Hand-over note: visit to a technical college robotics club

The club teaches autonomous transport and wants a small indoor forklift robot. It should drive in any direction, map the room, pick up a light tray, carry it and set it down. They and similar clubs would take ten a year.

**Load**
- 0.5 kg.
- Their trays are 130 mm wide, 180 mm deep and 80 mm high, on side runners with 110 mm clear between them and 18 mm clear beneath.
- A carried tray must ride at least 3 mm off the floor. It may tip back up to 20 degrees.

**Room**
- Passes between table legs 500 mm apart.
- No longer than 600 mm, fork included.
- Runs empty under a rail at 140 mm.
- Parks in a locker 400 mm deep and 350 mm high.
- One student carries it, so 5.5 kg at most.

**Running**
- At least 0.5 m/s on level, dry indoor floors.
- One hour per charge.
- Recharges overnight (8 hours) with the battery in place, from the club's 19 V, 40 W adapters with 5.5 x 2.1 mm plugs.
- It should see obstacles all round while driving.
- One switch, reached from above, stops everything.

**Rough handling**
- A corner takes a 150 N knock from ahead or behind.
- Whatever stands on top takes a 50 N sideways push.
- Students will lean on the fork. A fork tip should survive being pressed down until the back wheels lift.

**Upkeep**
- The club has screwdrivers, hex keys, a soldering iron, a drill press and a desktop printer. Students must be able to change the battery or a drive motor themselves.

**Our side**
Our shop welds, mills, prints, saws and turns, and has an electronics bench. Regular suppliers cover castings, sheet metal, mouldings, gears, rubber, circuit boards, springs and coatings.

---

**What the trays and the locker decide**

The tray needs only 3 mm of lift and may tip back 20 degrees. The locker is 400 mm deep, but a robot with tines long enough for a 180 mm tray is well over 500 mm long. The fork therefore has to fold.

A vertical mast or a parallel linkage would keep the tray level. Both also keep the tines pointing forward, so the parked robot would not fit the locker. A fork that simply tilts about one axis lifts the tray, folds upright and needs one actuator.

The axis lies at y = -125 mm, 33.5 mm above the ground. At 2.5 degrees down, the tips sit just off the floor and the tine's upper face at the heel is about 13 mm high, under the tray's 18 mm. With the fork level, the rear foot of the runner is 37 mm ahead of the axis and 37 mm below it. At 12 degrees up it rides at 33.5 - 37 cos 12° + 37 sin 12° = 5 mm.

**Turning the fork**

With the payload at mid-tine, 143 mm from the axis, the torque is 0.5 x 9.81 x 0.143 = 0.70 N m. The fork's own weight adds about 0.14 N m. At the very tip the total is about 1.4 N m.

A standard-size servo with 2 N m stall, used at a third of that, gives under 0.7 N m and loses. A large dual-shaft servo gives 1.9 N m rated and 5.7 N m at stall. A 3 mm aluminium U bracket joins its two discs directly to the fork.

Leaning on a tip is the hard case. With 4.3 kg centred between the axles, the back lifts at 4.3 x 9.81 x 103 / 262 = 17 N. That force tests three pieces:
- **Tine.** 17 N x 203 mm on a 26 x 3 mm section gives 88 MPa. 5052-H32 yields at about 193 MPa.
- **Servo.** It sees 17 x 0.24 = 4.1 N m. That is under stall but over the rating, so it can only be brief.
- **Bracket web.** Only one disc drives, so the web twists. With the tip on the undriven side pressed, the shear at the spare holes of a 2 mm web would be 4,100 N mm / (21.2 x 2² / 3) = 145 MPa, past the 110 MPa or so at which the sheet yields in shear. The fork plate clamped against it helps by an amount I can't work out simply. The bracket is therefore bent from 3 mm sheet: 4,100 / (21.2 x 3² / 3) = 64 MPa. Beside its 12 mm middle hole, without the fork plate's help, it would be 4,100 / (15 x 3² / 3) = 91 MPa.

**A tube behind a slotted floor**

The servo case reaches down to z = 18.5 mm and the floor's top is at 19, so the pan is slotted 80 mm wide at the front. The remaining sheet would twist too easily under the fork's moment. A 100 mm wide strip of 2 mm floor has a torsion constant of 100 x 2³ / 3 = 270 mm⁴. A 25 x 25 x 2 mm aluminium tube has 2 x 23³ = 24,300 mm⁴.

The tube runs nearly from wall to wall and is held by six screws. Two bent 2 mm angles tie the servo case to it. A thermal switch lies in the 6 mm between case and tube, held to the case by a cable tie round both. A new servo takes a new tie.

**Wheels, motors and the height of the deck**

Mecanum wheels drive in any direction without steering. I choose 97 mm ones on 37 mm gearmotors with an offset shaft. With the shaft uppermost, each gearbox lies between z = 23 and 60, inside a body whose floor is at 19 and whose covers start at 63. With 60 mm wheels the same gearbox, even with its shaft lowest, would start at 18.5 mm and push the floor down.

Rated torque is 0.35 N m, or 0.35 / 0.0485 = 7.2 N a wheel and 29 N in all. Accelerating 4.8 kg at 1 m/s² and rolling, at an assumed 5% of the weight, takes about 7 N. Free speed is π x 0.097 x 165 / 60 = 0.84 m/s.

The wheel overhangs the gearbox bush. An outer bearing would need a second wall outside each wheel and would widen the robot. The bush's life stays open, so I make the motor easy to change: it drops into an open slot in the pan wall on a 3 mm steel plate held by four screws.

**Seeing over the wheels**

A spinning lidar covers all sides with one sensor. The wheels stand 97 mm high, so the scan has to pass above them. At 112 mm it would do so, but the front edge of a carried tray rises to about 121 mm and would block it ahead. Four posts set it at 127 mm, 6 mm over the tray, with the lidar's top at 136 mm.

Each post runs in one piece from floor to lidar, so a push doesn't load the covers. For 50 N shared by four posts, 12.5 N x 45 mm on a 4.5 mm round gives 63 MPa. 6061-T6 yields at 240 or more.

**Making ten a year**

Nothing here repays a mould.
- **Pan, fork and brackets.** Laser-cut and bent 5052 aluminium. Holes beside bends, and those that must fit closely, are drilled afterwards.
- **Bumpers and side blocks.** Printed PETG with heat-set inserts. Each bumper is split at the centre into a left and a right half. The bumpers' hollows have 45 degree roofs, so they print without support. The club can print spares.
- **Covers and hatch.** Flat 3 mm acrylic, laser cut.
- **Posts.** Turned from 8 mm hexagon bar.
- **Boards.** Two circuit boards, one for drives and supplies and one for charging.

Wheels, couplings, gearmotors, servo, lidar, computer, inertial sensor, battery, switches and plugs are bought.

The wheel guards are 11 mm thick. A 150 N push at the outer end acts 47 mm from the root: 150 x 47 / (44 x 11² / 6) = 8 MPa, where printed PETG yields at about 40.

**Power and leads**

A three-cell pack of 11.1 V and 5.2 Ah lies across the rear under the hatch. At 35 W it lasts 57.7 / 35 = 1.6 hours. A 15 A fuse on the main board and a rocker in the left front cover feed all the drives. The charge socket sits in the right rear bumper, and the charger gives 1.67 A.

The servo case and the lidar base stand still, so no lead crosses a moving joint. Three of the longer leads are tied to the floor.

**Putting it together and taking it apart**

1. Press the standoffs and nuts into the pan, and screw on the side blocks.
2. Join fork, servo, thermal switch, brackets and tube on the bench, where the bracket screws can be reached. Lower that unit in and screw it down from above.
3. Add bumpers, motors, boards, posts, battery and wheels, then covers and lidar.

The battery comes out under a hatch with two screws, once the left rear cover is off to free its leads. The rear covers are slotted and slide off their posts with the lidar in place. The front covers have closed holes, so a front motor means taking the lidar off first. To change the servo, the lidar, covers and front bumpers come off, the leads of the servo, its thermal switch and the front motors are unplugged, and the tube's six screws are undone.

**Check against the brief**

The model below still lacks the low distance sensors I ask for under the all-round view; no robot goes to a club until they are in.

- **Payload 0.5 kg:** met, 1.4 N m at the tip against 1.9 rated.
- **Tray fit and 3 mm lift:** met. The fork is 100 mm wide in 110, and the tray rides 5 mm up at 12 degrees.
- **500 mm gap:** met, 411 mm over the wheels.
- **600 mm length:** met, 541 mm.
- **140 mm rail:** met, 136 mm with the fork low.
- **Locker:** the size is met, 332 mm deep and 283 mm high with the fork upright. Whether the unpowered gears hold it there is to be tested.
- **5.5 kg:** met by estimate, 4.3 kg. Weigh the first one.
- **0.5 m/s:** met straight ahead, 0.84 m/s free and roughly 0.7 under load. Diagonally only two wheels drive and the free speed is 0.84 / √2 = 0.59 m/s. The same loss under load would leave 0.49, so the gearmotors need a faster ratio unless a test shows 0.5.
- **One hour:** met, 1.6 hours at 35 W. With four motors at 8 W and servo, computer and lidar at 16 W together, it is still 1.2.
- **Overnight charge:** to be tested. 5.2 / 1.67 = 3.1 hours plus the tapering end. The adapter's 40 W cover the 19 x 1.3 = 25 W drawn.
- **All-round view:** missed. The scan sees only obstacles that reach 127 mm, and lower ones go unseen on every side. Low distance sensors must cover all sides beneath the scan, and where they can look past a tray has to be worked out. The tray's front edge is 326 mm from the lidar, where one degree of tilt takes up the 6 mm between tray and scan, so the view over it is to be tested.
- **One switch:** met for the wheels, but a raised fork sinks when power goes. That stays open: the fork needs a brake, unless the club, still to be asked, can live with it.
- **150 N knock:** met for the bumpers from ahead and behind. The acrylic covers end flush with them, so a knock against a flat wall is to be tested. The wheels stand about 10 mm proud of the guards at the sides. A knock there lands on wheel and gearbox, so that strip is missed until the guards are widened past the wheels.
- **50 N push:** met for the posts. The lidar's own plastic base is to be tested.
- **Leaning on a tip:** met by the sum, at most 91 MPa in the 3 mm bracket web against 110, and to be tested.
- **Student repairs:** met. Battery and motors unplug, and need only screwdrivers and hex keys.

Other weak spots:
- The load on each gearbox bush is estimated at about 1 N m with side thrust, more than such bushes are usually rated for. Before release the maker's limit must be had; if it is lower, the gearmotor needs ball bearings on its output shaft.
- There is no suspension, so an uneven floor unloads a wheel. How flat the club's floors are is still to be asked.
- Wheels clear the side blocks by only 1.5 mm. If they rub, the blocks must be shortened.
- Until the servo's case is hot, moderate overloads are caught only by firmware that is still to be written. A fork held down could make the servo hot enough to burn a finger, so the thermal switch opens at 45 °C, give or take 5, under the 55 °C where metal burns in about ten seconds. A latch on the main board then keeps the servo's supply off until the rocker is switched off and on, or the fork would jump as the case cools. Whether the case stays below 55 °C after the cut, and below 40 °C on a long carry, is to be tested.

design.py (build123d, millimetres) builds the pieces and their assembly, and ends with product, the parts list, where each made piece names the folder of its shop programs. Its other words: bodies: what moves as one, the first standing still; joins: how the copies of a body hold; joints: a tree, each at 0 in the pose drawn; rolls: how it runs on the floor; cables: drawn only; order: each copy with the way it comes from, and how far; show: about six seconds of the product at work; along: threaded on before the wire is fixed; carries: the load of its use; yearly: how many are made in a year; spec: the ratings, loads, sizes and flows of such a product; drives: what moves each axis; tools: tool points with their payload. Part 1 of 2:

FILE: design.py
"""Mecanum-wheel fork robot. The fork points to -y; +x is the robot's left."""
from functools import cache
from math import cos, radians, sin, sqrt, tan

from build123d import *


# Fasteners
M3, M3_CLEAR, M3_CORE, M3_SINK = 3, 3.4, 2.5, 6.8
M25, M25_CLEAR, M25_CLOSE, M25_CORE = 2.5, 2.9, 2.6, 2.05
INSERT_D, INSERT_L, INSERT_HOLE = 4, 6, 7.5
CLINCH_D, CLINCH_L, LEAD_IN = 4.2, 8, 0.3
UP, DOWN = (Align.CENTER, Align.CENTER, Align.MIN), (Align.CENTER, Align.CENTER, Align.MAX)

# Heights
PAN_Z, PAN_T, PAN_R = 17, 2, 2
FLOOR_Z = PAN_Z + PAN_T
WALL_Z, COVER_T = 63, 3
DECK_Z = WALL_Z + COVER_T
BOARD_Z = PAN_Z + CLINCH_L

# Body in plan
FRAME_X, BODY_X, PAN_Y = 150, 195, 154
POCKET_Y, BLOCK_Y, BLOCK_R = 155, 53, 3
FACE_Y, GUARD_Y, GUARD_R, BUMPER_Y = 156, 166, 10, 130
STEP_X, STEP_R = (117, 126), 10
SEAM, PRINT_WALL = 0.15, 3
RECESS_Y, RECESS_R, RECESS_Z, RECESS_BLEND, CHEEK_X, CHEEK_BLEND = -147.5, 75, 44, 2, 54, 10
SLOT_X, SLOT_Y, WINDOW_Z = (37.5, 31), (-112, -105), 50.5
NOTCH_X, NOTCH_Y, NOTCH_R = 18, 143.5, 3
BAY_X, BAY_Y, BAY_WALL, BAY_BOSS = 69.5, 63, 4, 5
LEAD_X, LEAD_W, LEAD_Z = 55, 22, 40  # opening for the battery's leads
STOP_W, STOP_H, STOP_PLAY = 20, 8, 0.5  # a low stop at each end of the battery leaves room above it for a finger
JACK_X, JACK_Z, JACK_THREAD, JACK_HOLE, JACK_WINDOW = 104, 33, 8, 8.4, 20  # 5.5 x 2.1 charge socket in the right rear bumper, and the way to its nut
FRONT_SCREWS = [(x, -143.5) for x in (91.5, 111.5, 131.5)]
HATCH_SCREW, *REAR_SCREWS = [(x, 142) for x in (29, 72, 115)]
FRONT_FEET = [(48, -100), (60, -144), (135, -144)]
REAR_FEET = [(71.5, 67), (45, 144), (135, 144)]
FRONT_HOLLOWS, REAR_HOLLOWS, HOLLOW_Z = [(68, 97), (99, 129)], [(51, 89), (91, 129)], 52  # from x to x, and their ridge
BLOCK_SCREWS = [(y, z) for y in (-35, 35) for z in (31, 53)]
BLOCK_FLANGE = 9
HATCH_X, HATCH_Y, NECK_X, NECK_Y = 71.5, 71, 51, (124, 134)
OPENING = [(0, -24), (33, -24), (35, 0), (30, 29), (15.5, 36), (15.5, HATCH_Y)]
SWITCH_AT, SWITCH_CUT = (59.5, -19), (19.2, 12.9)  # cut-out of a KCD1 rocker

# Wheels: a bought set of the 97 mm pattern, with its caps and couplings
WHEEL_R, WHEEL_X, WHEEL_Y = 48.5, 182.5, 103
ROLLERS, SKEW, ROLLER_R = 9, 45, 9.7
ROLLER_AT = WHEEL_R - ROLLER_R
TREAD_HALF, TREAD_END_R, TREAD_SEAM = 21.5, 7, 0.3
CORE_R, CORE_BORE, CORE_HALF = 5, 3.2, 24
RIM_R, RIM_W, RIM_GROOVE_R, LIP_R = 6.2, 0.8, 5.3, 5.8
PIN_D = 3
LUG_FACE, LUG_BACK, LUG_R, LUG_TIP_R, LUG_ANGLE = 24.4, 28.3, 4.9, 3.2, 27
LUG_CORNERS = [(24, -9, 19.2), (25, -3, 20), (25, 4, 19), (35, -13, 18.5), (44, -2.5, 22.2), (40, -1.5, 23), (44.5, 4, 18.5), (38.5, 8.5, 16.5)]  # the facets: outward, along the rim, along the axle
LUG_ROOTS = [(24, -9, 13), (35, -13, 16), (43.5, -4, 18), (44, 3, 15), (38.5, 8, 12), (25, 6, 11)]
ROLLER_ROOM = 0.8
DRUM_R, HOLLOW_R, SIDE_Z, DISH_R, DISH_Z = 28, 25.7, 19.5, 36, (12, 15.5)
WEB_Z, BOSS_R, BOSS_Z, SOCKET_Z, RIB_T = (6, 10), 10, -6, 1, 2
HEX, HEX_PLAY = 12, 0.25  # 12 mm wheel hexagon
HEX_CORNER = HEX / sqrt(3)
CAP_R, CAP_RIM_R, CAP_Z, CAP_BOSS_R, CAP_BOSS_Z, CAP_SEAT_Z, CAP_WELL = 25.5, 22.5, 20.5, 4.8, 22, 13, 6.4
SPOKE_W, SPOKE_ANGLE, CAP_DIP, TOOTH_R, TOOTH_W = 2, 24, 4, 11.5, (8, 17)
CAP_GROOVE, SPOKE_GROOVE = 0.7, (7, 15)
PEG_D, PEG_AT, PEG_L = 3, 17, 3
COUPLING_Z, COUPLING_L, COUPLING_BORE, COUPLING_DRILL, COUPLING_TAP, SET_SCREWS = -29, 30, 14, 5.8, 10, (4, 9.5)
# name, side, y, hand of the rollers, angle of the first roller from the top
WHEELS = [("front left", 1, -WHEEL_Y, 1, 65), ("rear left", 1, WHEEL_Y, -1, 42), ("front right", -1, -WHEEL_Y, -1, 16), ("rear right", -1, WHEEL_Y, 1, 15)]

# Gearmotors of the 37 mm pattern and their plates
GEARBOX_R, GEARBOX_L, CAN_R, CAN_L, ENCODER_Z, MOTOR_PLUG_Z = 18.5, 24, 16.5, 22.5, -49, -57.5
SHAFT_D, SHAFT_FLAT, SHAFT_L, SHAFT_OFFSET, MOTOR_BOSS_D, MOTOR_BOSS_L, MOTOR_PCD = 6, 2.5, 21.5, 7, 12, 6, 31
MOTOR_TAP = 4  # the gears lie behind these holes, so a screw goes in 3 at most
PLATE_T, PLATE_W, PLATE_SPAN, PLATE_HOLE = 3, 50, (-26.5, 14.4), 12.3
MOTOR_X = FRAME_X - PAN_T - PLATE_T
MOTOR_HOLES = [(MOTOR_PCD / 2 * cos(radians(a)) - SHAFT_OFFSET, MOTOR_PCD / 2 * sin(radians(a))) for a in (90, 150, 210, 270)]
PLATE_SCREWS = [(9.5, -15.5), (9.5, 15.5), (-18.5, -20), (-18.5, 20)]  # up and along from the axle

# Fork, about the servo's axis
SERVO_AT, FORK_TILT = (0, -125, 33.5), 4
SERVO_X, SERVO_SEAMS, SERVO_Y, SERVO_H, SERVO_R = 24, (-10, 7), (-15, 50), 30, 3
SERVO_BEVEL, SERVO_BEVEL_END = 2, 30
SERVO_SCREWS, SERVO_TAP = [(38.5, z) for z in (-9.5, 9.5)], 7
CORNER_SCREWS, MIDDLE_SCREWS, CASE_SEAT = [(y, z) for y in (-12, 47) for z in (-12, 12)], [(21, z) for z in (-11, 11)], 3
SPLINE_R, HORN_R, HORN_X, HORN_PCD, HORN_GAP, HORN_LEAD_IN = 4, 15, (26.5, 30.5), 21, 0.5, 0.8
IDLER_FLOAT = 1  # the idler disc slides this far either way on its pin: it goes in to let the fork bracket on, and its screws draw it out to the leg
HORN_HOLES = [(-HORN_PCD / 2 * cos(radians(a)), HORN_PCD / 2 * sin(radians(a))) for a in (45, 100, 225, 280)]
BRACKET_T, BRACKET_R, BRACKET_H, BRACKET_REACH, BRACKET_CORNER, BRACKET_EYE = 3, 3, 27, 34, 8, 8
HOLDER_T, HOLDER_R, HOLDER_Y, HOLDER_SPARE = 2, 2, (33, 56), [(46, z) for z in (-9.5, 9.5)]
THERMAL_SIZE, THERMAL_X, THERMAL_Z, THERMAL_TIE_W = (8, 4, 20), -1.5, -13.5, 3.6  # the thermal switch is tied to the back of the servo's case, ahead of the mount
HOLDER_FOOT, HOLDER_X, HOLDER_ROWS, HOLDER_HOLE = 6, 16, (-5, 5), 4  # each bracket is set against the servo's case, within the play of its wide holes in the mount
MOUNT_SIDE, MOUNT_T, MOUNT_L, MOUNT_ACCESS = 25, 2, 290, 6.5
MOUNT_Y = SERVO_AT[1] + HOLDER_Y[1]
HOLDER_SCREWS = [(side * HOLDER_X, z) for side in (1, -1) for z in HOLDER_ROWS]
MOUNT_SCREWS = [(side * x, y) for side in (1, -1) for x, y in ((45, 12.5), (138, 6), (138, 19))]
FORK_T, FORK_R, FORK_W, FORK_HALF, FORK_DROP, FORK_CORNER = 3, 3, 100, 15, 22, 8
TINE_W, TINE_L, TINE_R, FORK_EYE = 26, 212, 9, 12
FORK_SCREWS = [(x, z) for x in (-8.5, 8.5) for z in (-8.5, 8.5)]
FORK_SPARE = [(x, z) for x in (-19.5, 19.5) for z in (-10, 10)]
PAN_SLOT_X = 40

# Lidar (RPLIDAR A1 pattern), about its head's axis on the underside of its plate
LIDAR_Y, POST_D, POST_L, POST_TAP, POST_HOLE = -2, 4.5, 38, 7, 5.1
LIDAR_HOLES = [(28, -28), (20, 42), (-28, -28), (-20, 42)]
POSTS = [(x, y + LIDAR_Y) for x, y in LIDAR_HOLES]
LIDAR_PLATE_T, LIDAR_SEAT, LIDAR_TAIL, PULLEY_Y = 6.5, 4, 65.5, 48
HEAD_R, HEAD_Z, RING_R, RING_Z, SPIGOT_R, SCAN_Z, HEAD_TURN = 35, (11.5, 32), 32, 7.2, 20, 23, -61
PILLAR_AF, PILLAR_L, PILLAR_TAP = 8, WALL_Z - FLOOR_Z, 8  # the part of a post under the deck
POST_TOP = PILLAR_L + COVER_T + POST_L

# Battery and boards
BATTERY, BATTERY_Y = (108, 44, 36), 103
STRAP_W, STRAP_T, STRAP_SLOT = 20, 1.5, (24, 3)
MAIN_AT, MAIN_SIZE, MAIN_T, MAIN_R, MAIN_HOLE = (-89, 9), (108, 100), 1.6, 3, 3.2
MAIN_HOLES = [(x, y) for x in (-49, 49) for y in (-45, 45)]
PICO_HEADER, PICO_T, PICO_USB_H = 2.54, 1, 2.6  # the Pico stands on its pin headers, and its micro USB socket lies on top of it
PORT_Z = BOARD_Z + MAIN_T + PICO_HEADER + PICO_T + PICO_USB_H / 2
PORT_SIZE = (14, 12)  # way from the hollow of the right side block for a USB micro-B plug, whose moulding is 10.6 x 8.5 at most
XH_PITCH, XH_H, VH_PITCH, VH_PIN, VH_H, XT30_PITCH, XT30_PIN, XT30_H = 2.5, 10, 3.96, 1.7, 16.5, 5, 1.8, 17
MOTOR_SOCKETS, THERMAL_SOCKET = [(-12, -44), (-12, 44), (-35, -44), (-35, 44)], (17, -44)
SERVO_SOCKET, COMPUTER_SOCKET, SENSOR_SOCKET, CHARGE_SOCKET, POWER_SOCKETS = (36, -43), (49.5, 6), (9, 44), (20.5, 44), [(36, 44), (45, 24)]
CHARGER_AT, CHARGER_SIZE, CHARGER_HOLE = (-111, 72), (62, 24), 2.7
CHARGER_HOLES, CHARGER_IN, CHARGER_OUT = [(-27, -8), (27, 8)], (-23.5, 6), (24.5, -4.5)
PI_AT, PI_SIZE, PI_T = (128, 18), (85, 56), 1.5
PI_HOLES = [(x, y) for x in (3.5, 61.5) for y in (3.5, 52.5)]  # Raspberry Pi, 58 x 49
PI_USBS, PI_INLET, PI_CARD = [(87, y, 12) for y in (9, 27)], (11.2, -1, 3.1), 28
CARD_WINDOW = (24, 22)  # in the floor: the memory card is changed from below
SENSOR_AT, SENSOR_HOLES = (0, 2), [(-10, -7.5), (10, 7.5)]
ADAPTER_AT, ADAPTER_HOLES = (52, 44), [(-13, -8), (13, 8)]
TIES, TIE_W, TIE_T, TIE_HOLE, LEAD_D = [(0, -38), (0, 57), (0, 24)], 2.5, 1, 3, 3  # where the long leads are tied to the floor
VENT_W, VENT_PITCH = 6, 9
VENTS = [(MAIN_AT, 84, 9), (CHARGER_AT, 40, 1), ((92, -10), 40, 5), *[((side * 112, y), 40, 5) for _, side, y, _, _ in WHEELS]]  # under boards and motors: middle, length, count
XT_SEAM = 0.4  # the groove where plug and socket meet
XT60_AT, XT60_TURN, XT60_DIP, XT60_LEAN, XT60_SIZE, XT60_PITCH = (16.5, 10, 63), 29, 20, 25, (15.5, 8, 24), 7.2


def both(points):
    return [(side * x, y) for side in (1, -1) for x, y in points]


def round_off(sketch, points, radius):
    """Rounds the corners of a sketch that lie nearest to these points."""
    fillet([sketch.vertices().sort_by_distance((*p, 0))[0] for p in points], radius)


def across(x):
    """A plane square to x, with y and z as its own axes."""
    return Plane.YZ.offset(x)


def facing(y):
    """A plane square to y that looks forward, with x and z as its own axes."""
    return Plane.XZ.offset(-y)


def other_hand(piece, about=Plane.YZ):
    with BuildPart() as mirrored:
        add(piece)
        mirror(about=about, mode=Mode.REPLACE)
    return mirrored.part


# ---------------------------------------------------------------- frame

def pan_floor_cuts():
    # All that is cut out of the pan's floor except the clinch holes
    with BuildSketch() as cuts:
        with Locations((0, -PAN_Y)):
            RectangleRounded(2 * PAN_SLOT_X, 2 * (PAN_Y + MOUNT_Y), 3)
        with Locations((0, PAN_Y)):
            RectangleRounded(2 * NOTCH_X, 2 * (PAN_Y - NOTCH_Y), NOTCH_R)
        with Locations(*[(0, BATTERY_Y + side * (BATTERY[1] + STRAP_T) / 2) for side in (1, -1)]):
            SlotOverall(*STRAP_SLOT)
        with Locations(*TIES), GridLocations(0, LEAD_D + 3 * TIE_T, 1, 2):
            Circle(TIE_HOLE / 2)
        for middle, length, count in VENTS:
            with Locations(middle), GridLocations(0, VENT_PITCH, 1, count):
                SlotOverall(length, VENT_W)
        with Locations((PI_AT[0] + 2, PI_AT[1] - PI_CARD)):
            RectangleRounded(*CARD_WINDOW, 3)
        with Locations(*both(FRONT_FEET + REAR_FEET), *POSTS):
            Circle(M3_CLEAR / 2)
    return cuts.sketch


def pan_wall_cuts(side):
    # The holes of one wall, by y and z. Each motor drops into a slot and rests on its boss
    half, top = PLATE_HOLE / 2, WALL_Z - WHEEL_R
    with BuildSketch() as cuts:
        with Locations((-WHEEL_Y, WHEEL_R), (WHEEL_Y, WHEEL_R)):
            Circle(half)
            Polygon((half, 0), (half, top - 1), (half + 1, top), (-half - 1, top), (-half, top - 1), (-half, 0), align=None)
            with Locations(*[(along, up) for up, along in PLATE_SCREWS]):
                Circle(M3_CLEAR / 2)
        with Locations(*BLOCK_SCREWS):
            Circle(M3_CLEAR / 2)
        if side < 0:
            with Locations((MAIN_AT[1], PORT_Z)):
                RectangleRounded(*PORT_SIZE, 2)
    return cuts.sketch


MAIN_POSTS = [(MAIN_AT[0] + x, MAIN_AT[1] + y) for x, y in MAIN_HOLES]
PI_POSTS = [(PI_AT[0] - x, PI_AT[1] - y) for x, y in PI_HOLES]
MODULE_POSTS = [(at[0] + x, at[1] + y) for at, holes in ((SENSOR_AT, SENSOR_HOLES), (ADAPTER_AT, ADAPTER_HOLES), (CHARGER_AT, CHARGER_HOLES)) for x, y in holes]
MOUNT_NUTS = [(x, MOUNT_Y + y) for x, y in MOUNT_SCREWS]
CLINCH_SEATS = MAIN_POSTS + PI_POSTS + MODULE_POSTS + MOUNT_NUTS


def make_pan():
    floor_cuts, wall_cuts = pan_floor_cuts(), {side: pan_wall_cuts(side) for side in (1, -1)}
    with BuildPart() as pan:
        with BuildSketch(Plane.XZ) as section:
            for x, z, radius, mode in ((FRAME_X, PAN_Z, PAN_R + PAN_T, Mode.ADD), (FRAME_X - PAN_T, FLOOR_Z, PAN_R, Mode.SUBTRACT)):
                Polygon((-x, z), (x, z), (x, WALL_Z), (-x, WALL_Z), align=None, mode=mode)
                round_off(section, [(-x, z), (x, z)], radius)
        extrude(amount=PAN_Y, both=True)
        extrude(floor_cuts, amount=FLOOR_Z, mode=Mode.SUBTRACT)
        for side, cuts in wall_cuts.items():
            extrude(across(0) * cuts, amount=FRAME_X, dir=(side, 0, 0), mode=Mode.SUBTRACT)
        with Locations(*[(x, y, FLOOR_Z) for x, y in CLINCH_SEATS]):
            Hole(CLINCH_D / 2, PAN_T)
    return pan.part


def bumper_plan(way):
    """One half of a bumper beam with its wheel guard; way is -1 at the front and 1 at the rear."""
    inside = FRAME_X - PAN_T - SEAM
    corners = [(SEAM, BUMPER_Y), (inside, BUMPER_Y), (inside, POCKET_Y), (BODY_X, POCKET_Y), (BODY_X, GUARD_Y), (STEP_X[1], GUARD_Y), (STEP_X[0], FACE_Y), (SEAM, FACE_Y)]
    corners = [(x, way * y) for x, y in corners]
    with BuildSketch() as plan:
        Polygon(*corners[::way], align=None)
        round_off(plan, corners[4:5], GUARD_R)
        round_off(plan, corners[5:7], STEP_R)
    return plan.sketch


def seat_bumper(top, feet):
    """Holes for the inserts, and room for the pan's inside bend."""
    with Locations(*[(x, y, WALL_Z) for x, y in top]):
        Cylinder(INSERT_D / 2, INSERT_HOLE, align=DOWN, mode=Mode.SUBTRACT)
    with Locations(*[(x, y, FLOOR_Z) for x, y in feet]):
        Cylinder(INSERT_D / 2, INSERT_HOLE, align=UP, mode=Mode.SUBTRACT)
    x = FRAME_X - PAN_T
    with BuildSketch(Plane.XZ) as relief:
        Polygon((x - PAN_R, FLOOR_Z), (x, FLOOR_Z), (x, FLOOR_Z + PAN_R), align=None)
    extrude(relief.sketch, amount=POCKET_Y, both=True, mode=Mode.SUBTRACT)


def gable(middle, half):
    """Outline of a room with a roof that prints without support."""
    return [(middle - half, FLOOR_Z), (middle + half, FLOOR_Z), (middle + half, HOLLOW_Z - half), (middle, HOLLOW_Z), (middle - half, HOLLOW_Z - half)]


def hollow_bumper(way, spans):
    """Pockets from below, with a rib between them."""
    for start, end in spans:
        with BuildSketch(across(start)) as pocket:
            Polygon(*gable(way * (BUMPER_Y + FACE_Y) / 2, (FACE_Y - BUMPER_Y) / 2 - PRINT_WALL), align=None)
        extrude(pocket.sketch, amount=end - start, mode=Mode.SUBTRACT)


@cache
def make_front_bumper_left():
    plan = bumper_plan(-1)
    with BuildPart() as recess:
        with Locations((0, RECESS_Y, RECESS_Z)):
            Cylinder(RECESS_R, DECK_Z - RECESS_Z, align=UP)
        with BuildSketch(Plane.XZ) as section:
            Polygon((-CHEEK_X, RECESS_Z), (CHEEK_X, RECESS_Z), (2 * RECESS_R - CHEEK_X, 2 * WALL_Z - RECESS_Z + 1), (-CHEEK_X, 2 * WALL_Z - RECESS_Z), align=None)
            round_off(section, [(CHEEK_X, RECESS_Z)], CHEEK_BLEND)
        extrude(amount=GUARD_Y, mode=Mode.INTERSECT)
        curved = recess.edges().filter_by(GeomType.LINE, reverse=True)
        fillet([edge for edge in curved if edge.center().Z < WALL_Z and edge.center().Y > -FACE_Y], RECESS_BLEND)
    with BuildPart() as bumper:
        with BuildSketch(Plane.XY.offset(FLOOR_Z)):
            with Locations((0, RECESS_Y)):
                Circle(RECESS_R + PRINT_WALL)
            Polygon((SEAM, -FACE_Y), (FRAME_X, -FACE_Y), (FRAME_X, 0), (SEAM, 0), align=None, mode=Mode.INTERSECT)
            add(plan)
        extrude(amount=WALL_Z - FLOOR_Z)
        add(recess.part, mode=Mode.SUBTRACT)
        with BuildSketch():
            Polygon((0, -GUARD_Y), (SLOT_X[0], -GUARD_Y), *zip(SLOT_X, SLOT_Y), (SLOT_X[1], 0), (0, 0), align=None)
        extrude(amount=WINDOW_Z, mode=Mode.SUBTRACT)
        hollow_bumper(-1, FRONT_HOLLOWS)
        seat_bumper(FRONT_SCREWS, FRONT_FEET)
    return bumper.part


def make_front_bumper_right():
    return other_hand(make_front_bumper_left())


def rear_bumper(socket):
    plan = bumper_plan(1)
    with BuildPart() as bumper:
        with BuildSketch(Plane.XY.offset(FLOOR_Z)) as outline:
            add(plan)
            Polygon((SEAM, BAY_Y), (BAY_X + BAY_WALL, BAY_Y), (BAY_X + BAY_WALL, BUMPER_Y), (BAY_X, BUMPER_Y), (BAY_X, BAY_Y + PRINT_WALL), (SEAM, BAY_Y + PRINT_WALL), align=None)
            with Locations(REAR_FEET[0]):
                Circle(BAY_BOSS)
            with Locations((0, GUARD_Y)):
                RectangleRounded(2 * NOTCH_X, 2 * (GUARD_Y - NOTCH_Y), NOTCH_R, mode=Mode.SUBTRACT)
            round_off(outline, [(NOTCH_X, FACE_Y)], NOTCH_R)
        extrude(amount=WALL_Z - FLOOR_Z)
        with BuildSketch(facing(BATTERY_Y)):
            face, top = BATTERY[0] / 2 + STOP_PLAY, FLOOR_Z + STOP_H
            Polygon((face, FLOOR_Z), (BAY_X, FLOOR_Z), (BAY_X, top), (face + 1, top), (face, top - 1), align=None)
        extrude(amount=STOP_W / 2, both=True)
        hollow_bumper(1, REAR_HOLLOWS)
        seat_bumper([HATCH_SCREW, *REAR_SCREWS], REAR_FEET)
        if socket:
            with Locations(facing(FACE_Y)), Locations((JACK_X, JACK_Z)):
                Cylinder(JACK_HOLE / 2, PRINT_WALL, align=UP, mode=Mode.SUBTRACT)
            with BuildSketch(facing(BUMPER_Y)):
                Polygon(*gable(JACK_X, JACK_WINDOW / 2), align=None)
            extrude(amount=(BUMPER_Y - FACE_Y) / 2, mode=Mode.SUBTRACT)
        else:
            with Locations((LEAD_X, BAY_Y, LEAD_Z)):
                Box(LEAD_W, 3 * PRINT_WALL, WALL_Z, align=UP, mode=Mode.SUBTRACT)
    return bumper.part


def make_rear_bumper_left():
    return rear_bumper(socket=False)


def make_rear_bumper_right():
    return other_hand(rear_bumper(socket=True))


def make_side_block():
    # Hollow from below, with a thick flange for its inserts and a notch in it for the Pico's USB plug
    with BuildPart() as block:
        with BuildSketch(Plane.XY.offset(FLOOR_Z)) as plan:
            Polygon((FRAME_X, -BLOCK_Y), (BODY_X, -BLOCK_Y), (BODY_X, BLOCK_Y), (FRAME_X, BLOCK_Y), align=None)
            round_off(plan, [(BODY_X, -BLOCK_Y), (BODY_X, BLOCK_Y)], BLOCK_R)
        extrude(amount=WALL_Z - FLOOR_Z)
        with BuildSketch():
            with Locations(((FRAME_X + BLOCK_FLANGE + BODY_X - PRINT_WALL) / 2, 0)), GridLocations(0, BLOCK_Y - PRINT_WALL / 2, 1, 2):
                RectangleRounded(BODY_X - FRAME_X - BLOCK_FLANGE - PRINT_WALL, BLOCK_Y - 1.5 * PRINT_WALL, 2)
        extrude(amount=WALL_Z - PRINT_WALL, mode=Mode.SUBTRACT)
        with Locations(across(FRAME_X)), Locations(*BLOCK_SCREWS):
            Cylinder(INSERT_D / 2, INSERT_HOLE, align=UP, mode=Mode.SUBTRACT)
        with Locations((FRAME_X + BLOCK_FLANGE, -MAIN_AT[1], PORT_Z + PORT_SIZE[1] / 2)):
            Box(2 * BLOCK_FLANGE, PORT_SIZE[0], PORT_Z, align=DOWN, mode=Mode.SUBTRACT)
    return block.part


def front_cover(switch):
    corners = [(SEAM, -FACE_Y), (STEP_X[0], -FACE_Y), (STEP_X[1], -GUARD_Y), (BODY_X, -GUARD_Y), (BODY_X, -POCKET_Y), (FRAME_X, -POCKET_Y), (FRAME_X, -BLOCK_Y), (BODY_X, -BLOCK_Y),
               (BODY_X, -SEAM), (OPENING[2][0], -SEAM), OPENING[1], (SEAM, OPENING[0][1])]
    with BuildPart() as cover:
        with BuildSketch() as plan:
            Polygon(*corners, align=None)
            with Locations((0, RECESS_Y)):
                Circle(RECESS_R, mode=Mode.SUBTRACT)
            round_off(plan, corners[1:3], STEP_R)
            round_off(plan, corners[3:4], GUARD_R)
            round_off(plan, [corners[7], (RECESS_R, -FACE_Y)], BLOCK_R)
            round_off(plan, [OPENING[1]], 7)
            with Locations(*FRONT_SCREWS):
                Circle(M3_CLEAR / 2, mode=Mode.SUBTRACT)
            with Locations(POSTS[0]):
                Circle(POST_HOLE / 2, mode=Mode.SUBTRACT)
            if switch:
                with Locations(SWITCH_AT):
                    Rectangle(*SWITCH_CUT, mode=Mode.SUBTRACT)
        extrude(amount=COVER_T)
    return cover.part


def make_front_cover_left():
    return front_cover(switch=True)


def make_front_cover_right():
    return other_hand(front_cover(switch=False))


def hatch_edge(gap):
    """The seam between hatch and rear cover, from front to back."""
    return [(HATCH_X + gap, HATCH_Y - gap), (HATCH_X + gap, NECK_Y[0] + gap / 2), (NECK_X + gap, NECK_Y[1] + gap / 2), (NECK_X + gap, FACE_Y)]


def make_rear_cover():
    """Serves both sides: the right one is turned over. With its two screws out it slides off its post, and lays the fuse and the battery's leads open."""
    seam = hatch_edge(3 * SEAM)
    corners = [(OPENING[2][0], SEAM), (BODY_X, SEAM), (BODY_X, BLOCK_Y), (FRAME_X, BLOCK_Y), (FRAME_X, GUARD_Y), (STEP_X[1], GUARD_Y), (STEP_X[0], FACE_Y), *seam[::-1],
               (OPENING[5][0], seam[0][1]), OPENING[4], OPENING[3]]
    with BuildPart() as cover:
        with BuildSketch() as plan:
            Polygon(*corners, align=None)
            round_off(plan, corners[5:7], STEP_R)
            round_off(plan, corners[2:3], BLOCK_R)
            round_off(plan, [*seam[:3], corners[-3], OPENING[3]], 7)
            round_off(plan, [OPENING[4]], 4)
            with Locations(*REAR_SCREWS):
                Circle(M3_CLEAR / 2, mode=Mode.SUBTRACT)
            SlotCenterPoint((0, POSTS[1][1]), POSTS[1], POST_HOLE, mode=Mode.SUBTRACT)
            round_off(plan, [(OPENING[4][0], POSTS[1][1] + side * POST_HOLE / 2) for side in (1, -1)], 0.8)
        extrude(amount=COVER_T)
    return cover.part


def make_hatch():
    seam = hatch_edge(0)
    with BuildPart() as hatch:
        with BuildSketch() as plan:
            Polygon(*seam, *[(-x, y) for x, y in seam[::-1]], align=None)
            round_off(plan, both(seam[:3]), 7)
            with Locations((0, GUARD_Y)):
                RectangleRounded(2 * NOTCH_X, 2 * (GUARD_Y - NOTCH_Y), NOTCH_R, mode=Mode.SUBTRACT)
            round_off(plan, both([(NOTCH_X, FACE_Y)]), NOTCH_R)
            with Locations(*both([HATCH_SCREW])):
                Circle(M3_CLEAR / 2, mode=Mode.SUBTRACT)
        extrude(amount=COVER_T)
    return hatch.part


def turned(*outline, mode=Mode.ADD):
    """Revolves an outline of (radius, z) about z."""
    with BuildSketch(Plane.XZ) as section:
        Polygon(*outline, align=None)
    revolve(section.sketch, Axis.Z, mode=mode)


def tapped_end(z, way, d, core, depth):
    """Outline of a blind tapped hole that enters at z, from its mouth to the axis."""
    drilled = depth + 2
    return [(d / 2, z), (d / 2, z + way * depth), (core / 2, z + way * depth), (core / 2, z + way * drilled), (0, z + way * (drilled + 0.3 * core))]


def make_lidar_post():
    # One piece from the floor to the lidar. Under the deck it is a hexagon for a spanner, and a cover's inner corner lies on that shoulder
    flat, r = PILLAR_AF / 2, POST_D / 2
    with BuildPart() as post:
        turned(*tapped_end(0, 1, M3, M3_CORE, PILLAR_TAP)[::-1], (flat, 0), (flat + 1, 1), (flat + 1, PILLAR_L), (r, PILLAR_L), (r, POST_TOP - LEAD_IN), (r - LEAD_IN, POST_TOP),
               *tapped_end(POST_TOP, -1, M25, M25_CORE, POST_TAP))
        with BuildSketch():
            RegularPolygon(flat, 6, major_radius=False)
        extrude(amount=POST_TOP, mode=Mode.INTERSECT)
    return post.part


# ---------------------------------------------------------------- wheels: z points outward along the axle

def roller_place(hand, k=0):
    return Rot(0, 0, k * 360 / ROLLERS) * Pos(ROLLER_AT, 0, 0) * Rot(-hand * SKEW, 0, 0)


def barrel(half, end_r, middle_r, bore_r):
    with BuildSketch(Plane.XZ) as section:
        with BuildLine():
            Polyline((end_r, half), (bore_r, half), (bore_r, -half), (end_r, -half))
            ThreePointArc((end_r, -half), (middle_r, 0), (end_r, half))
        make_face()
    revolve(section.sketch, Axis.Z)


def make_roller_tread():
    with BuildPart() as tread:
        barrel(TREAD_HALF, TREAD_END_R, ROLLER_R, CORE_R)
        turned((ROLLER_R - TREAD_SEAM / 2, 0), (ROLLER_R + TREAD_SEAM / 2, -TREAD_SEAM), (ROLLER_R + TREAD_SEAM / 2, TREAD_SEAM), mode=Mode.SUBTRACT)  # the mould's seam
    return tread.part


def make_roller_core():
    rim, lip = TREAD_HALF + RIM_W, CORE_HALF - RIM_W
    end = [(CORE_R, TREAD_HALF), (RIM_R, TREAD_HALF), (RIM_R, rim), (RIM_GROOVE_R, rim), (RIM_GROOVE_R, lip), (LIP_R, lip), (LIP_R, CORE_HALF),
           (CORE_BORE / 2 + LEAD_IN, CORE_HALF), (CORE_BORE / 2, CORE_HALF - LEAD_IN)]
    with BuildPart() as core:
        turned(*end, *[(r, -z) for r, z in end[::-1]])
    return core.part


@cache
def make_hub_right_hand():
    # The rollers' steel pins are drawn in one with the hub
    with BuildPart() as eye:
        with Locations(roller_place(1) * Pos(0, 0, CORE_HALF) * Rot(0, 0, 180)):
            Cone(LUG_R, LUG_TIP_R, LUG_BACK - CORE_HALF + 1, align=UP)
        with Locations(Rot(0, 0, LUG_ANGLE)):
            ConvexPolyhedron(LUG_CORNERS + LUG_ROOTS, align=Align.NONE)
        split(bisect_by=Plane(roller_place(1)).offset(LUG_BACK), keep=Keep.BOTTOM)
    with BuildPart() as room:
        barrel(LUG_FACE, LIP_R + ROLLER_ROOM + 0.5, ROLLER_R + ROLLER_ROOM, 0)
    with BuildPart() as hub:
        side = [(DRUM_R, DISH_Z[0] - 3), (DISH_R, DISH_Z[0]), (DISH_R, DISH_Z[1]), (HOLLOW_R + 1, SIDE_Z), (0, SIDE_Z)]
        turned(*side, *[(r, -z) for r, z in side[::-1]])
        with PolarLocations(0, ROLLERS), Locations(Rot(0, 0, 0), Rot(180, 0, 0)):
            add(eye.part)
        with Locations(*[roller_place(1, k) for k in range(ROLLERS)]):
            add(room.part, mode=Mode.SUBTRACT)
            Cylinder(PIN_D / 2, LUG_FACE + LUG_BACK)
        with Locations((0, 0, WEB_Z[1])):
            Cylinder(HOLLOW_R, WHEEL_R, align=UP, mode=Mode.SUBTRACT)
        with Locations((0, 0, WEB_Z[0])):
            Cylinder(HOLLOW_R, WHEEL_R, align=DOWN, mode=Mode.SUBTRACT)
        with BuildSketch(Plane.XY.offset(BOSS_Z)):
            Circle(BOSS_R)
            with PolarLocations((HOLLOW_R + 1) / 2, 6, start_angle=30):
                Rectangle(HOLLOW_R + 1, RIB_T)
        extrude(amount=WEB_Z[0] - BOSS_Z)
        with BuildSketch(Plane.XY.offset(BOSS_Z)):
            RegularPolygon((HEX + HEX_PLAY) / 2, 6, major_radius=False, rotation=30)
        extrude(amount=SOCKET_Z - BOSS_Z, mode=Mode.SUBTRACT)
        with Locations((0, 0, BOSS_Z)):
            Cone(HEX * 0.62, HEX / 2, 1.2, align=UP, mode=Mode.SUBTRACT)
        Cylinder(M3_CLEAR / 2, WHEEL_R, mode=Mode.SUBTRACT)
        with Locations((0, PEG_AT, WEB_Z[1]), (0, -PEG_AT, WEB_Z[1])):
            Cylinder(PEG_D / 2 + 0.2, PEG_L + 0.5, align=DOWN, mode=Mode.SUBTRACT)
    return hub.part


def make_hub_left_hand():
    return other_hand(make_hub_right_hand(), Plane.XZ)


def make_hub_cap():
    with BuildSketch() as field:
        Circle(CAP_RIM_R)
        Circle(CAP_BOSS_R, mode=Mode.SUBTRACT)
        for angle in (SPOKE_ANGLE, -SPOKE_ANGLE):
            Rectangle(2 * CAP_R, SPOKE_W, rotation=angle, mode=Mode.SUBTRACT)
        with PolarLocations(0, 2):
            Polygon((TOOTH_W[0] / 2, TOOTH_R), (TOOTH_W[1] / 2, CAP_R), (-TOOTH_W[1] / 2, CAP_R), (-TOOTH_W[0] / 2, TOOTH_R), align=None, mode=Mode.SUBTRACT)
    with BuildPart() as cap:
        turned((0, WEB_Z[1]), (CAP_R - 0.5, WEB_Z[1]), (CAP_R, WEB_Z[1] + 0.5), (CAP_R, CAP_Z - 0.7), (CAP_R - 0.7, CAP_Z), (CAP_RIM_R - 1, CAP_Z), (CAP_BOSS_R + 1, CAP_BOSS_Z), (0, CAP_BOSS_Z))
        top = Plane.XY.offset(CAP_BOSS_Z)
        fields = field.faces().sort_by(SortBy.AREA)
        extrude([top * f for f in fields[:2]], amount=-CAP_BOSS_Z, mode=Mode.SUBTRACT)
        extrude([top * f for f in fields[2:]], amount=CAP_Z - CAP_DIP - CAP_BOSS_Z, mode=Mode.SUBTRACT)
        with BuildSketch(top):
            with PolarLocations(0, 2):
                near, far = TOOTH_W[0] / 2 - SPOKE_W + 0.5, TOOTH_W[1] / 2 - SPOKE_W - 1
                Polygon((near, TOOTH_R + SPOKE_W), (far, CAP_RIM_R - 0.5), (-far, CAP_RIM_R - 0.5), (-near, TOOTH_R + SPOKE_W), align=None)
        extrude(amount=WEB_Z[1] + 2 - CAP_BOSS_Z, mode=Mode.SUBTRACT)
        with BuildSketch(Plane.XY.offset(CAP_Z - CAP_GROOVE)):
            Circle(CAP_RIM_R + 2 * CAP_GROOVE)
            Circle(CAP_RIM_R + CAP_GROOVE, mode=Mode.SUBTRACT)
            with Locations(*[Rot(0, 0, half + side * SPOKE_ANGLE) for half in (0, 180) for side in (1, -1)]), Locations((sum(SPOKE_GROOVE) / 2, 0)):
                SlotOverall(SPOKE_GROOVE[1] - SPOKE_GROOVE[0], CAP_GROOVE)
        extrude(amount=CAP_BOSS_Z - CAP_Z + CAP_GROOVE, mode=Mode.SUBTRACT)
        with Locations(top):
            CounterBoreHole(M3_CLEAR / 2, CAP_WELL / 2, CAP_BOSS_Z - CAP_SEAT_Z)
        with Locations((0, PEG_AT, WEB_Z[1]), (0, -PEG_AT, WEB_Z[1])):
            Cylinder(PEG_D / 2, PEG_L, align=DOWN)
    return cap.part


def make_coupling():
    # The wheel's 12 mm hexagon on a 6 mm shaft
    drilled, point = COUPLING_BORE + 0.6, (COUPLING_DRILL - M3_CORE) / 2 * tan(radians(31))
    with BuildPart() as coupling:
        turned((SHAFT_D / 2 + LEAD_IN, 0), (HEX / 2, 0), (HEX / 2 + 1, 1), (HEX / 2 + 1, COUPLING_L - 1), (HEX / 2, COUPLING_L), (M3 / 2, COUPLING_L),
               (M3 / 2, COUPLING_L - COUPLING_TAP), (M3_CORE / 2, COUPLING_L - COUPLING_TAP), (M3_CORE / 2, drilled + point), (COUPLING_DRILL / 2, drilled),
               (COUPLING_DRILL / 2, COUPLING_BORE), (SHAFT_D / 2, COUPLING_BORE), (SHAFT_D / 2, LEAD_IN))
        with BuildSketch():
            RegularPolygon(HEX_CORNER, 6)
        extrude(amount=COUPLING_L, mode=Mode.INTERSECT)
        with Locations(facing(0)), Locations(*[(0, z) for z in SET_SCREWS]):
            Cylinder(M3 / 2, HEX, align=UP, mode=Mode.SUBTRACT)
    return coupling.part


def make_motor_plate():
    # x points up from the axle
    with BuildPart() as plate:
        with BuildSketch():
            with Locations((sum(PLATE_SPAN) / 2, 0)):
                RectangleRounded(PLATE_SPAN[1] - PLATE_SPAN[0], PLATE_W, 3)
            Circle(PLATE_HOLE / 2, mode=Mode.SUBTRACT)
        extrude(amount=PLATE_T)
        with Locations(Plane.XY.offset(PLATE_T)):
            with Locations(*PLATE_SCREWS):
                Hole(M3 / 2)
            with Locations(*MOTOR_HOLES):
                CounterSinkHole(M3_CLEAR / 2, M3_SINK / 2, counter_sink_angle=90)
    return plate.part


def make_gearmotor():
    # Gearbox, motor can, encoder card and plug
    # The encoder's magnet turns with the rotor; it is drawn fixed
    with BuildPart() as motor:
        with Locations((-SHAFT_OFFSET, 0, 0)):
            Cylinder(GEARBOX_R, GEARBOX_L, align=DOWN)
            Cylinder(CAN_R, GEARBOX_L + CAN_L, align=DOWN)
            Cylinder(5, -ENCODER_Z + 6, align=DOWN)
            with Locations((0, 0, ENCODER_Z)):
                Cylinder(CAN_R - 1, 1.6, align=DOWN)
            with Locations((0, 0, ENCODER_Z - 3)):
                Cylinder(6.5, 3, align=DOWN)
            with PolarLocations(MOTOR_PCD / 2, 6, start_angle=30):
                Cylinder(M3 / 2, MOTOR_TAP, align=DOWN, mode=Mode.SUBTRACT)
        with Locations((3, 0, ENCODER_Z)):
            Box(4.5, 14, ENCODER_Z - MOTOR_PLUG_Z, align=DOWN)
        Cylinder(MOTOR_BOSS_D / 2, MOTOR_BOSS_L, align=UP)
        Cylinder(SHAFT_D / 2 + 0.02, 20, mode=Mode.SUBTRACT)
    return motor.part


def make_motor_shaft():
    with BuildPart() as shaft:
        r = SHAFT_D / 2 - 0.01
        turned((0, -9.9), (r, -9.9), (r, SHAFT_L - 0.5), (r - 0.5, SHAFT_L), (0, SHAFT_L))
        with Locations((SHAFT_FLAT + 1, 0, MOTOR_BOSS_L + 2)):
            Box(2, SHAFT_D, SHAFT_L, align=UP, mode=Mode.SUBTRACT)
    return shaft.part


# ---------------------------------------------------------------- fork: the origin lies on the servo's axis

def servo_section(x0, x1):
    with BuildSketch(across(x0)) as section:
        with Locations((sum(SERVO_Y) / 2, 0)):
            RectangleRounded(SERVO_Y[1] - SERVO_Y[0], SERVO_H, SERVO_R)
    extrude(section.sketch, amount=x1 - x0)


def servo_end(side, gap):
    """Bearing boss, bore and tapped holes in an end of the case; gap lies between boss and disc."""
    with Locations(across(side * SERVO_X)):
        Cylinder(8, 2 * (HORN_X[0] - gap - SERVO_X))
        Cylinder(SPLINE_R + 0.03, 20, mode=Mode.SUBTRACT)
        with Locations(*SERVO_SCREWS):
            Cylinder(M25 / 2, 2 * SERVO_TAP, mode=Mode.SUBTRACT)


def make_servo_gear_case():
    with BuildPart() as case:
        servo_section(-SERVO_X, SERVO_SEAMS[0])
        fillet(case.faces().sort_by(Axis.X)[0].edges(), 1.2)
        servo_end(-1, HORN_GAP)
    return case.part


def make_servo_middle_case():
    """The aluminium section that cools the motor."""
    with BuildPart() as case:
        servo_section(*SERVO_SEAMS)
    return case.part


def make_servo_back_case():
    with BuildPart() as case:
        servo_section(SERVO_SEAMS[1], SERVO_X)
        fillet(case.faces().sort_by(Axis.X)[-1].edges(), 1.2)
        with BuildSketch(facing(SERVO_BEVEL_END)), Locations((SERVO_X, SERVO_H / 2), (SERVO_X, -SERVO_H / 2)):
            RegularPolygon(SERVO_BEVEL, 4)
        extrude(amount=SERVO_BEVEL_END - SERVO_Y[0], mode=Mode.SUBTRACT)
        servo_end(1, HORN_GAP + IDLER_FLOAT)
        for screws, well in ((CORNER_SCREWS, 3.4), (MIDDLE_SCREWS, 2.3)):
            with Locations(across(SERVO_X)), Locations(*screws):
                CounterBoreHole(1, well, CASE_SEAT, 2 * CASE_SEAT + 0.5)
    return case.part


def make_servo_case_screw():
    # Its shank is drawn short
    return make_screw(2, CASE_SEAT, 4, 2.6, cross=False)


def servo_disc(side):
    with BuildPart() as disc:
        with Locations(across(side * sum(HORN_X) / 2)):
            Cylinder(HORN_R, HORN_X[1] - HORN_X[0])
            chamfer(disc.edges().filter_by(GeomType.CIRCLE).sort_by(Axis.X)[-(side > 0)], HORN_LEAD_IN)
            with Locations(*HORN_HOLES):
                Cylinder(M25 / 2, 6, mode=Mode.SUBTRACT)
            with Locations((0, 0, -side * 6)):
                Cylinder(SPLINE_R, 12.8)
    return disc.part


def make_servo_horn():
    return servo_disc(-1)


def make_servo_idler():
    return servo_disc(1)


def bent(inside, radius, thickness):
    """The section of a bent strip, from the corners of its inner face; it grows to the right of their way."""
    with BuildSketch() as section:
        with BuildLine():
            FilletPolyline(*inside, radius=radius)
            offset(amount=thickness, side=Side.RIGHT)
        make_face()
    return section.sketch


def make_fork_bracket():
    x, y = HORN_X[1], BRACKET_REACH - BRACKET_T
    section = bent([(-x, BRACKET_H / 2), (-x, BRACKET_CORNER - y), (BRACKET_CORNER - x, -y), (x - BRACKET_CORNER, -y), (x, BRACKET_CORNER - y), (x, BRACKET_H / 2)], BRACKET_R, BRACKET_T)
    with BuildPart() as bracket:
        extrude(section, amount=BRACKET_H / 2, both=True)
        with BuildSketch(across(0)):
            Circle(BRACKET_H / 2)
            Rectangle(2 * BRACKET_REACH, BRACKET_H, align=(Align.MAX, Align.CENTER))
            Circle(BRACKET_EYE / 2, mode=Mode.SUBTRACT)
            with Locations(*HORN_HOLES):
                Circle(M25_CLOSE / 2, mode=Mode.SUBTRACT)  # close holes centre and clock it on the discs
        extrude(amount=2 * x, both=True, mode=Mode.INTERSECT)
        with Locations(facing(-BRACKET_REACH)):
            Hole(FORK_EYE / 2, BRACKET_T)
            with Locations(*FORK_SCREWS):
                Hole(M3_CLEAR / 2, BRACKET_T)
            with Locations(*FORK_SPARE):
                Hole(M25_CLEAR / 2, BRACKET_T)
    return bracket.part


def make_servo_bracket():
    """Serves both ends of the servo's case: the right one is turned over. Its close holes keep the case from rocking."""
    web = HOLDER_Y[1] - HOLDER_T
    section = bent([(SERVO_X, HOLDER_Y[0]), (SERVO_X, web), (HOLDER_FOOT, web)], HOLDER_R, HOLDER_T)
    with BuildPart() as bracket:
        extrude(section, amount=BRACKET_H / 2, both=True)
        fillet(bracket.edges().filter_by(Axis.X).group_by(Axis.Y)[0] + bracket.edges().filter_by(Axis.Y).group_by(Axis.X)[0], 3)
        with Locations(across(SERVO_X + HOLDER_T)):
            with Locations(*SERVO_SCREWS):
                Hole(M25_CLOSE / 2, HOLDER_T)
            with Locations(*HOLDER_SPARE):
                Hole(M25_CLEAR / 2, HOLDER_T)
        with Locations(facing(web)), Locations(*[(HOLDER_X, z) for z in HOLDER_ROWS]):
            Hole(CLINCH_D / 2, HOLDER_T)
    return bracket.part


def make_servo_mount():
    # A 25 x 25 x 2 tube from wall to wall: the frame's cross member, which takes the fork's moment in torsion
    # Each screw clamps one wall only: its head goes in through a wide hole in the other
    with BuildPart() as mount:
        with BuildSketch(across(0)), Locations((MOUNT_SIDE / 2, MOUNT_SIDE / 2)):
            Rectangle(MOUNT_SIDE, MOUNT_SIDE)
            Rectangle(MOUNT_SIDE - 2 * MOUNT_T, MOUNT_SIDE - 2 * MOUNT_T, mode=Mode.SUBTRACT)
        extrude(amount=MOUNT_L / 2, both=True)
        with Locations(*[Pos(x, MOUNT_SIDE, z + SERVO_AT[2] - FLOOR_Z) * Rot(-90, 0, 0) for x, z in HOLDER_SCREWS]):
            CounterBoreHole(HOLDER_HOLE / 2, MOUNT_ACCESS / 2, MOUNT_SIDE / 2)
        with Locations(*[(x, y, MOUNT_SIDE) for x, y in MOUNT_SCREWS]):
            CounterBoreHole(M3_CLEAR / 2, MOUNT_ACCESS / 2, MOUNT_SIDE / 2)
    return mount.part


def make_fork():
    # The heel has a bend radius
    front, tine = -BRACKET_REACH - FORK_T, FORK_T - FORK_DROP
    section = bent([(front - TINE_L, tine), (front, tine), (front, FORK_HALF)], FORK_R, FORK_T)
    with BuildPart() as fork:
        extrude(across(0) * section, amount=FORK_W / 2, both=True)
        with Locations((0, 0, -FORK_HALF)):
            Box(FORK_W - 2 * TINE_W, 4 * TINE_L, FORK_DROP, align=DOWN, mode=Mode.SUBTRACT)
        fillet(fork.edges().filter_by(Axis.Z).group_by(Axis.Y)[0], TINE_R)
        fillet(fork.edges().filter_by(Axis.Y).group_by(Axis.Z)[-1], FORK_CORNER)
        with Locations(facing(front)):
            Hole(FORK_EYE / 2, FORK_T)
            with Locations(*FORK_SCREWS, *FORK_SPARE):
                Hole(M3_CLEAR / 2, FORK_T)
    return fork.part


# ---------------------------------------------------------------- lidar

def make_lidar_base():
    (fx, fy), (rx, ry), edge = *LIDAR_HOLES[:2], 3.5
    with BuildPart() as base:
        with BuildSketch() as plan:
            with BuildLine():
                Line((0, fy - edge), (fx + edge - 0.5, fy - edge))
                ThreePointArc((fx + edge - 0.5, fy - edge), (HEAD_R, 0), (rx + edge + 0.5, ry))
                Spline((rx + edge + 0.5, ry), (12, LIDAR_TAIL - 5.5), (0, LIDAR_TAIL), tangents=((-1, 2), (-1, 0)))
                mirror(about=Plane.YZ)
            make_face()
            round_off(plan, both([(fx + edge, fy - edge)]), 3)
        extrude(amount=LIDAR_PLATE_T)
        Box(40, 44, 7, align=DOWN)  # the electronics under the plate
        with Locations((0, PULLEY_Y, 0)):
            Cylinder(12.2, 12.5, align=DOWN)  # motor
            Cylinder(6, HEAD_Z[0], align=UP)  # pulley
        with BuildSketch(Plane.XY.offset(RING_Z + 1.2)):  # the belt runs round head and pulley; it is drawn in one with the base
            for grow, mode in ((1.7, Mode.ADD), (0.1, Mode.SUBTRACT)):
                big, small = RING_R + grow, 5.4 + grow
                lean = (big - small) / PULLEY_Y
                run = sqrt(1 - lean * lean)
                with BuildSketch(mode=mode):
                    with BuildLine():
                        ThreePointArc((-big * run, big * lean), (0, -big), (big * run, big * lean))
                        ThreePointArc((small * run, PULLEY_Y + small * lean), (0, PULLEY_Y + small), (-small * run, PULLEY_Y + small * lean))
                        for side in (1, -1):
                            Line((side * big * run, big * lean), (side * small * run, PULLEY_Y + small * lean))
                    make_face()
        extrude(amount=1.6)
        with Locations(Plane.XY.offset(LIDAR_PLATE_T)):
            Cylinder(SPIGOT_R + 0.05, LIDAR_PLATE_T - 1, align=DOWN, mode=Mode.SUBTRACT)
            with Locations(*LIDAR_HOLES):
                Cylinder(2.65, LIDAR_PLATE_T - LIDAR_SEAT, align=DOWN, mode=Mode.SUBTRACT)
                Cylinder(M25_CLEAR / 2, LIDAR_PLATE_T, align=DOWN, mode=Mode.SUBTRACT)
    return base.part

def make_lidar_head():
    """It looks along x."""
    screw = make_screw(2, 1, 4, 1.6)
    with BuildPart() as head:
        turned((0, 1.1), (SPIGOT_R, 1.1), (SPIGOT_R, RING_Z), (RING_R + 1, RING_Z), (RING_R + 1, RING_Z + 1), (RING_R, RING_Z + 1), (RING_R, HEAD_Z[0] - 1), (HEAD_R - 1, HEAD_Z[0] - 1),
               (HEAD_R, HEAD_Z[0]), (HEAD_R - 0.3, HEAD_Z[1]), (0, HEAD_Z[1]))
        fillet(head.edges().group_by(Axis.Z)[-1], 1)
        with BuildSketch(across(HEAD_R)):
            with Locations((-19, SCAN_Z - 0.5)):
                Circle(4.2)  # laser
        extrude(amount=-16, mode=Mode.SUBTRACT)
        with BuildSketch(across(HEAD_R)):
            with Locations((18.3, SCAN_Z + 0.5)):
                Circle(7.3)  # lens
                Rectangle(16, 10, mode=Mode.INTERSECT)
        extrude(amount=-20, mode=Mode.SUBTRACT)
        with Locations(Plane.XY.offset(HEAD_Z[1])):
            with Locations(*[Rot(0, 0, angle) * Pos(28.5, 0, 0) for angle in (0, 136, -136)]):
                Hole(2.6, 4)
                with Locations((0, 0, -4)):
                    add(screw)  # the cover's screws are drawn in one with it
        with BuildSketch(Plane.XY.offset(HEAD_Z[1])):
            Circle(15.3)
            Circle(14.5, mode=Mode.SUBTRACT)
        extrude(amount=-0.4, mode=Mode.SUBTRACT)
    return head.part


# ---------------------------------------------------------------- electrics

def make_main_board():
    with BuildPart() as board:
        with BuildSketch():
            RectangleRounded(*MAIN_SIZE, MAIN_R)
            with Locations(*MAIN_HOLES):
                Circle(MAIN_HOLE / 2, mode=Mode.SUBTRACT)
            with Locations(*POWER_SOCKETS), GridLocations(XT30_PITCH, 0, 2, 1):
                Circle(XT30_PIN / 2, mode=Mode.SUBTRACT)
            with Locations(SERVO_SOCKET), GridLocations(VH_PITCH, 0, 3, 1):
                Circle(VH_PIN / 2, mode=Mode.SUBTRACT)
        extrude(amount=MAIN_T)
    return board.part


def make_charger_board():
    with BuildPart() as board:
        with BuildSketch():
            RectangleRounded(*CHARGER_SIZE, MAIN_R)
            with Locations(*CHARGER_HOLES):
                Circle(CHARGER_HOLE / 2, mode=Mode.SUBTRACT)
        extrude(amount=MAIN_T)
    return board.part


def make_xh_plug(ways):
    """JST XH socket with its keyed plug in it."""
    span = (ways - 1) * XH_PITCH
    with BuildPart() as plug:
        Box(span + 4.9, 5.8, 7, align=UP)
        Box(span + 3.2, 4.1, XH_H, align=UP)
        with GridLocations(span, 0, 2, 1), Locations((0, -2.5, 7)):
            Box(1, 1, 1.5, align=UP)
    return plug.part


def make_servo_plug():
    """JST VH socket with its latched plug in it."""
    with BuildPart() as plug:
        Box(3 * VH_PITCH, 8.5, 3.2, align=UP)
        Box(3 * VH_PITCH, 6.2, VH_H, align=UP)
        with Locations((0, 4, 3.2)):
            Box(5, 2, 11, align=UP)
    return plug.part


def make_xt_plug(width, depth, length):
    """A mated pair of XT plugs, keyed by two cut corners."""
    with BuildPart() as plug:
        with BuildSketch() as section:
            Rectangle(width, depth)
            chamfer(section.vertices().group_by(Axis.X)[-1], depth / 3)
        extrude(amount=length)
        with Locations((0, depth / 2, length / 2), (0, -depth / 2, length / 2)):
            Box(width / 2, 1, length * 0.6, mode=Mode.SUBTRACT)
        with BuildSketch(Plane.XY.offset(length * 2 / 3)):
            add(section.sketch)
            offset(section.sketch, -XT_SEAM, mode=Mode.SUBTRACT)
        extrude(amount=XT_SEAM, mode=Mode.SUBTRACT)
    return plug.part


def make_computer():
    with BuildPart() as computer:
        with BuildSketch():
            RectangleRounded(*PI_SIZE, 3, align=Align.MIN)
            with Locations(*PI_HOLES):
                Circle(1.35, mode=Mode.SUBTRACT)
        extrude(amount=PI_T)
        for x, y, size in ((78.5, 9, (17, 13, 16)), (78.5, 27, (17, 13.6, 16)), (76.5, 45.7, (21, 16, 13.5)), (32.5, 52.5, (51, 5, 2.5)), (45, 32.5, (10, 15, 1)),
                           (11.2, 2.7, (9, 7.4, 3.2)), (26, 2.7, (7, 7.4, 3)), (39.5, 2.7, (7, 7.4, 3)), (54, 5, (7, 14, 6))):
            with Locations((x, y, PI_T)):
                Box(*size, align=UP)
        with Locations((29, 32.5, PI_T)):  # processor and heat sink
            Box(15, 15, 3.5, align=UP)
            with GridLocations(2.8, 0, 6, 1):
                Box(1, 15, 9, align=UP)
        with Locations((32.5, 52.5, PI_T + 2.5)), GridLocations(2.54, 2.54, 20, 2):
            Box(0.64, 0.64, 6, align=UP)
        with Locations((5, PI_CARD, 0)):
            Box(15, 11, 1.4, align=DOWN)  # memory card in its holder
        with Locations(*PI_USBS):
            Box(18, 12, 4.46, mode=Mode.SUBTRACT)  # USB A sockets, between their springs
        with Locations(PI_INLET):
            Box(8.3, 13, 2.36, mode=Mode.SUBTRACT)  # USB C inlet, between its springs
    return computer.part


def make_usb_plug():
    with BuildPart() as plug:
        Box(18, 12, 4.5)
        with Locations((9, 0, 0)):
            Box(14, 15, 7.5)
    return plug.part


def make_inlet_plug():
    """An angled USB C plug; its lead leaves along x."""
    with BuildPart() as plug:
        Box(8.3, 13, 2.4)
        with Locations((4, -6, 0)):
            Box(20, 10, 6.5)
    return plug.part


def module(size, holes, parts):
    with BuildPart() as card:
        with BuildSketch():
            RectangleRounded(*size, 2)
            with Locations(*holes):
                Circle(1.35, mode=Mode.SUBTRACT)
        extrude(amount=MAIN_T)
        for x, y, box in parts:
            with Locations((x, y, MAIN_T)):
                Box(*box, align=UP)
    return card.part


def make_inertial_sensor():
    return module((27, 21), SENSOR_HOLES, [(1, 0, (5, 4, 1.1)), (-9, 4, (5, 10, 8))])


def make_lidar_adapter():
    return module((34, 23), ADAPTER_HOLES, [(0, 0, (5, 5, 1)), (-3, 7, (17, 5, 8)), (15, -3, (12, 9, 6))])


def make_battery():
    with BuildPart() as battery:
        Box(*BATTERY, align=UP)
        fillet(battery.edges(), 3)
    return battery.part


def make_battery_strap():
    with BuildPart() as strap:
        with BuildSketch(across(0)):
            with Locations((0, (BATTERY[2] - PAN_T) / 2)):
                RectangleRounded(BATTERY[1] + 2 * STRAP_T, BATTERY[2] + PAN_T + 2 * STRAP_T, 2)
                RectangleRounded(BATTERY[1], BATTERY[2] + PAN_T, 0.5, mode=Mode.SUBTRACT)
        extrude(amount=STRAP_W / 2, both=True)
    return strap.part


def make_cable_tie():
    span = LEAD_D + 3 * TIE_T
    with BuildPart() as tie:
        with BuildSketch(across(0)):
            with Locations((0, (LEAD_D - PAN_T) / 2)):
                RectangleRounded(span + TIE_T, LEAD_D + PAN_T + 2 * TIE_T, TIE_T)
                Rectangle(span - TIE_T, LEAD_D + PAN_T, mode=Mode.SUBTRACT)
        extrude(amount=TIE_W / 2, both=True)
        with Locations((0, 0, LEAD_D)):
            Box(4.5, 4, 3.5, align=UP)
    return tie.part


def make_rocker_switch():
    with BuildPart() as switch:
        Box(21, 15, 2, align=UP)
        Box(19, 12.7, 11, align=DOWN)
        with Locations((-3.5, 0, 0), (3.5, 0, 0)):
            Box(0.8, 4.8, 17, align=DOWN)
        with BuildSketch(Plane.XZ):
            Polygon((-7.5, 2), (7.5, 2), (6.8, 6.2), (0, 4), (-7.5, 3.2), align=None)  # rocker
            for side in (1, -1):  # barbs
                Polygon(*[(side * 9.4, -COVER_T), (side * 9.4, -8), (side * 10.1, -COVER_T)][::side], align=None)
        extrude(amount=5, both=True)
    return switch.part


def make_thermal_switch():
    with BuildPart() as switch:
        Box(*THERMAL_SIZE, align=UP)
    return switch.part


def make_switch_tie():
    """It runs round the servo's case and the thermal switch behind it."""
    (front, back), half = SERVO_Y, SERVO_H / 2
    behind = back + THERMAL_SIZE[1]
    with BuildSketch() as inside:
        Polygon((front, -half), (back, -half), (behind, THERMAL_Z), (behind, THERMAL_Z + THERMAL_SIZE[2]), (back, half), (front, half), align=None)
    with BuildPart() as tie:
        with BuildSketch(across(0)):
            offset(inside.sketch, TIE_T, mode=Mode.ADD)
            add(inside.sketch, mode=Mode.SUBTRACT)
        extrude(amount=THERMAL_TIE_W / 2, both=True)
        with Locations((0, back - 10, half)):
            Box(5.5, 5, 4.5, align=UP)
    return tie.part


def make_charge_socket():
    with BuildPart() as socket:
        turned((0, -13), (3.25, -13), (3.25, -8), (JACK_THREAD / 2, -8), (JACK_THREAD / 2, 0), (5, 0), (5, 2), (2.8, 2), (2.8, -7), (1, -7), (1, 0), (0, 0))
    return socket.part
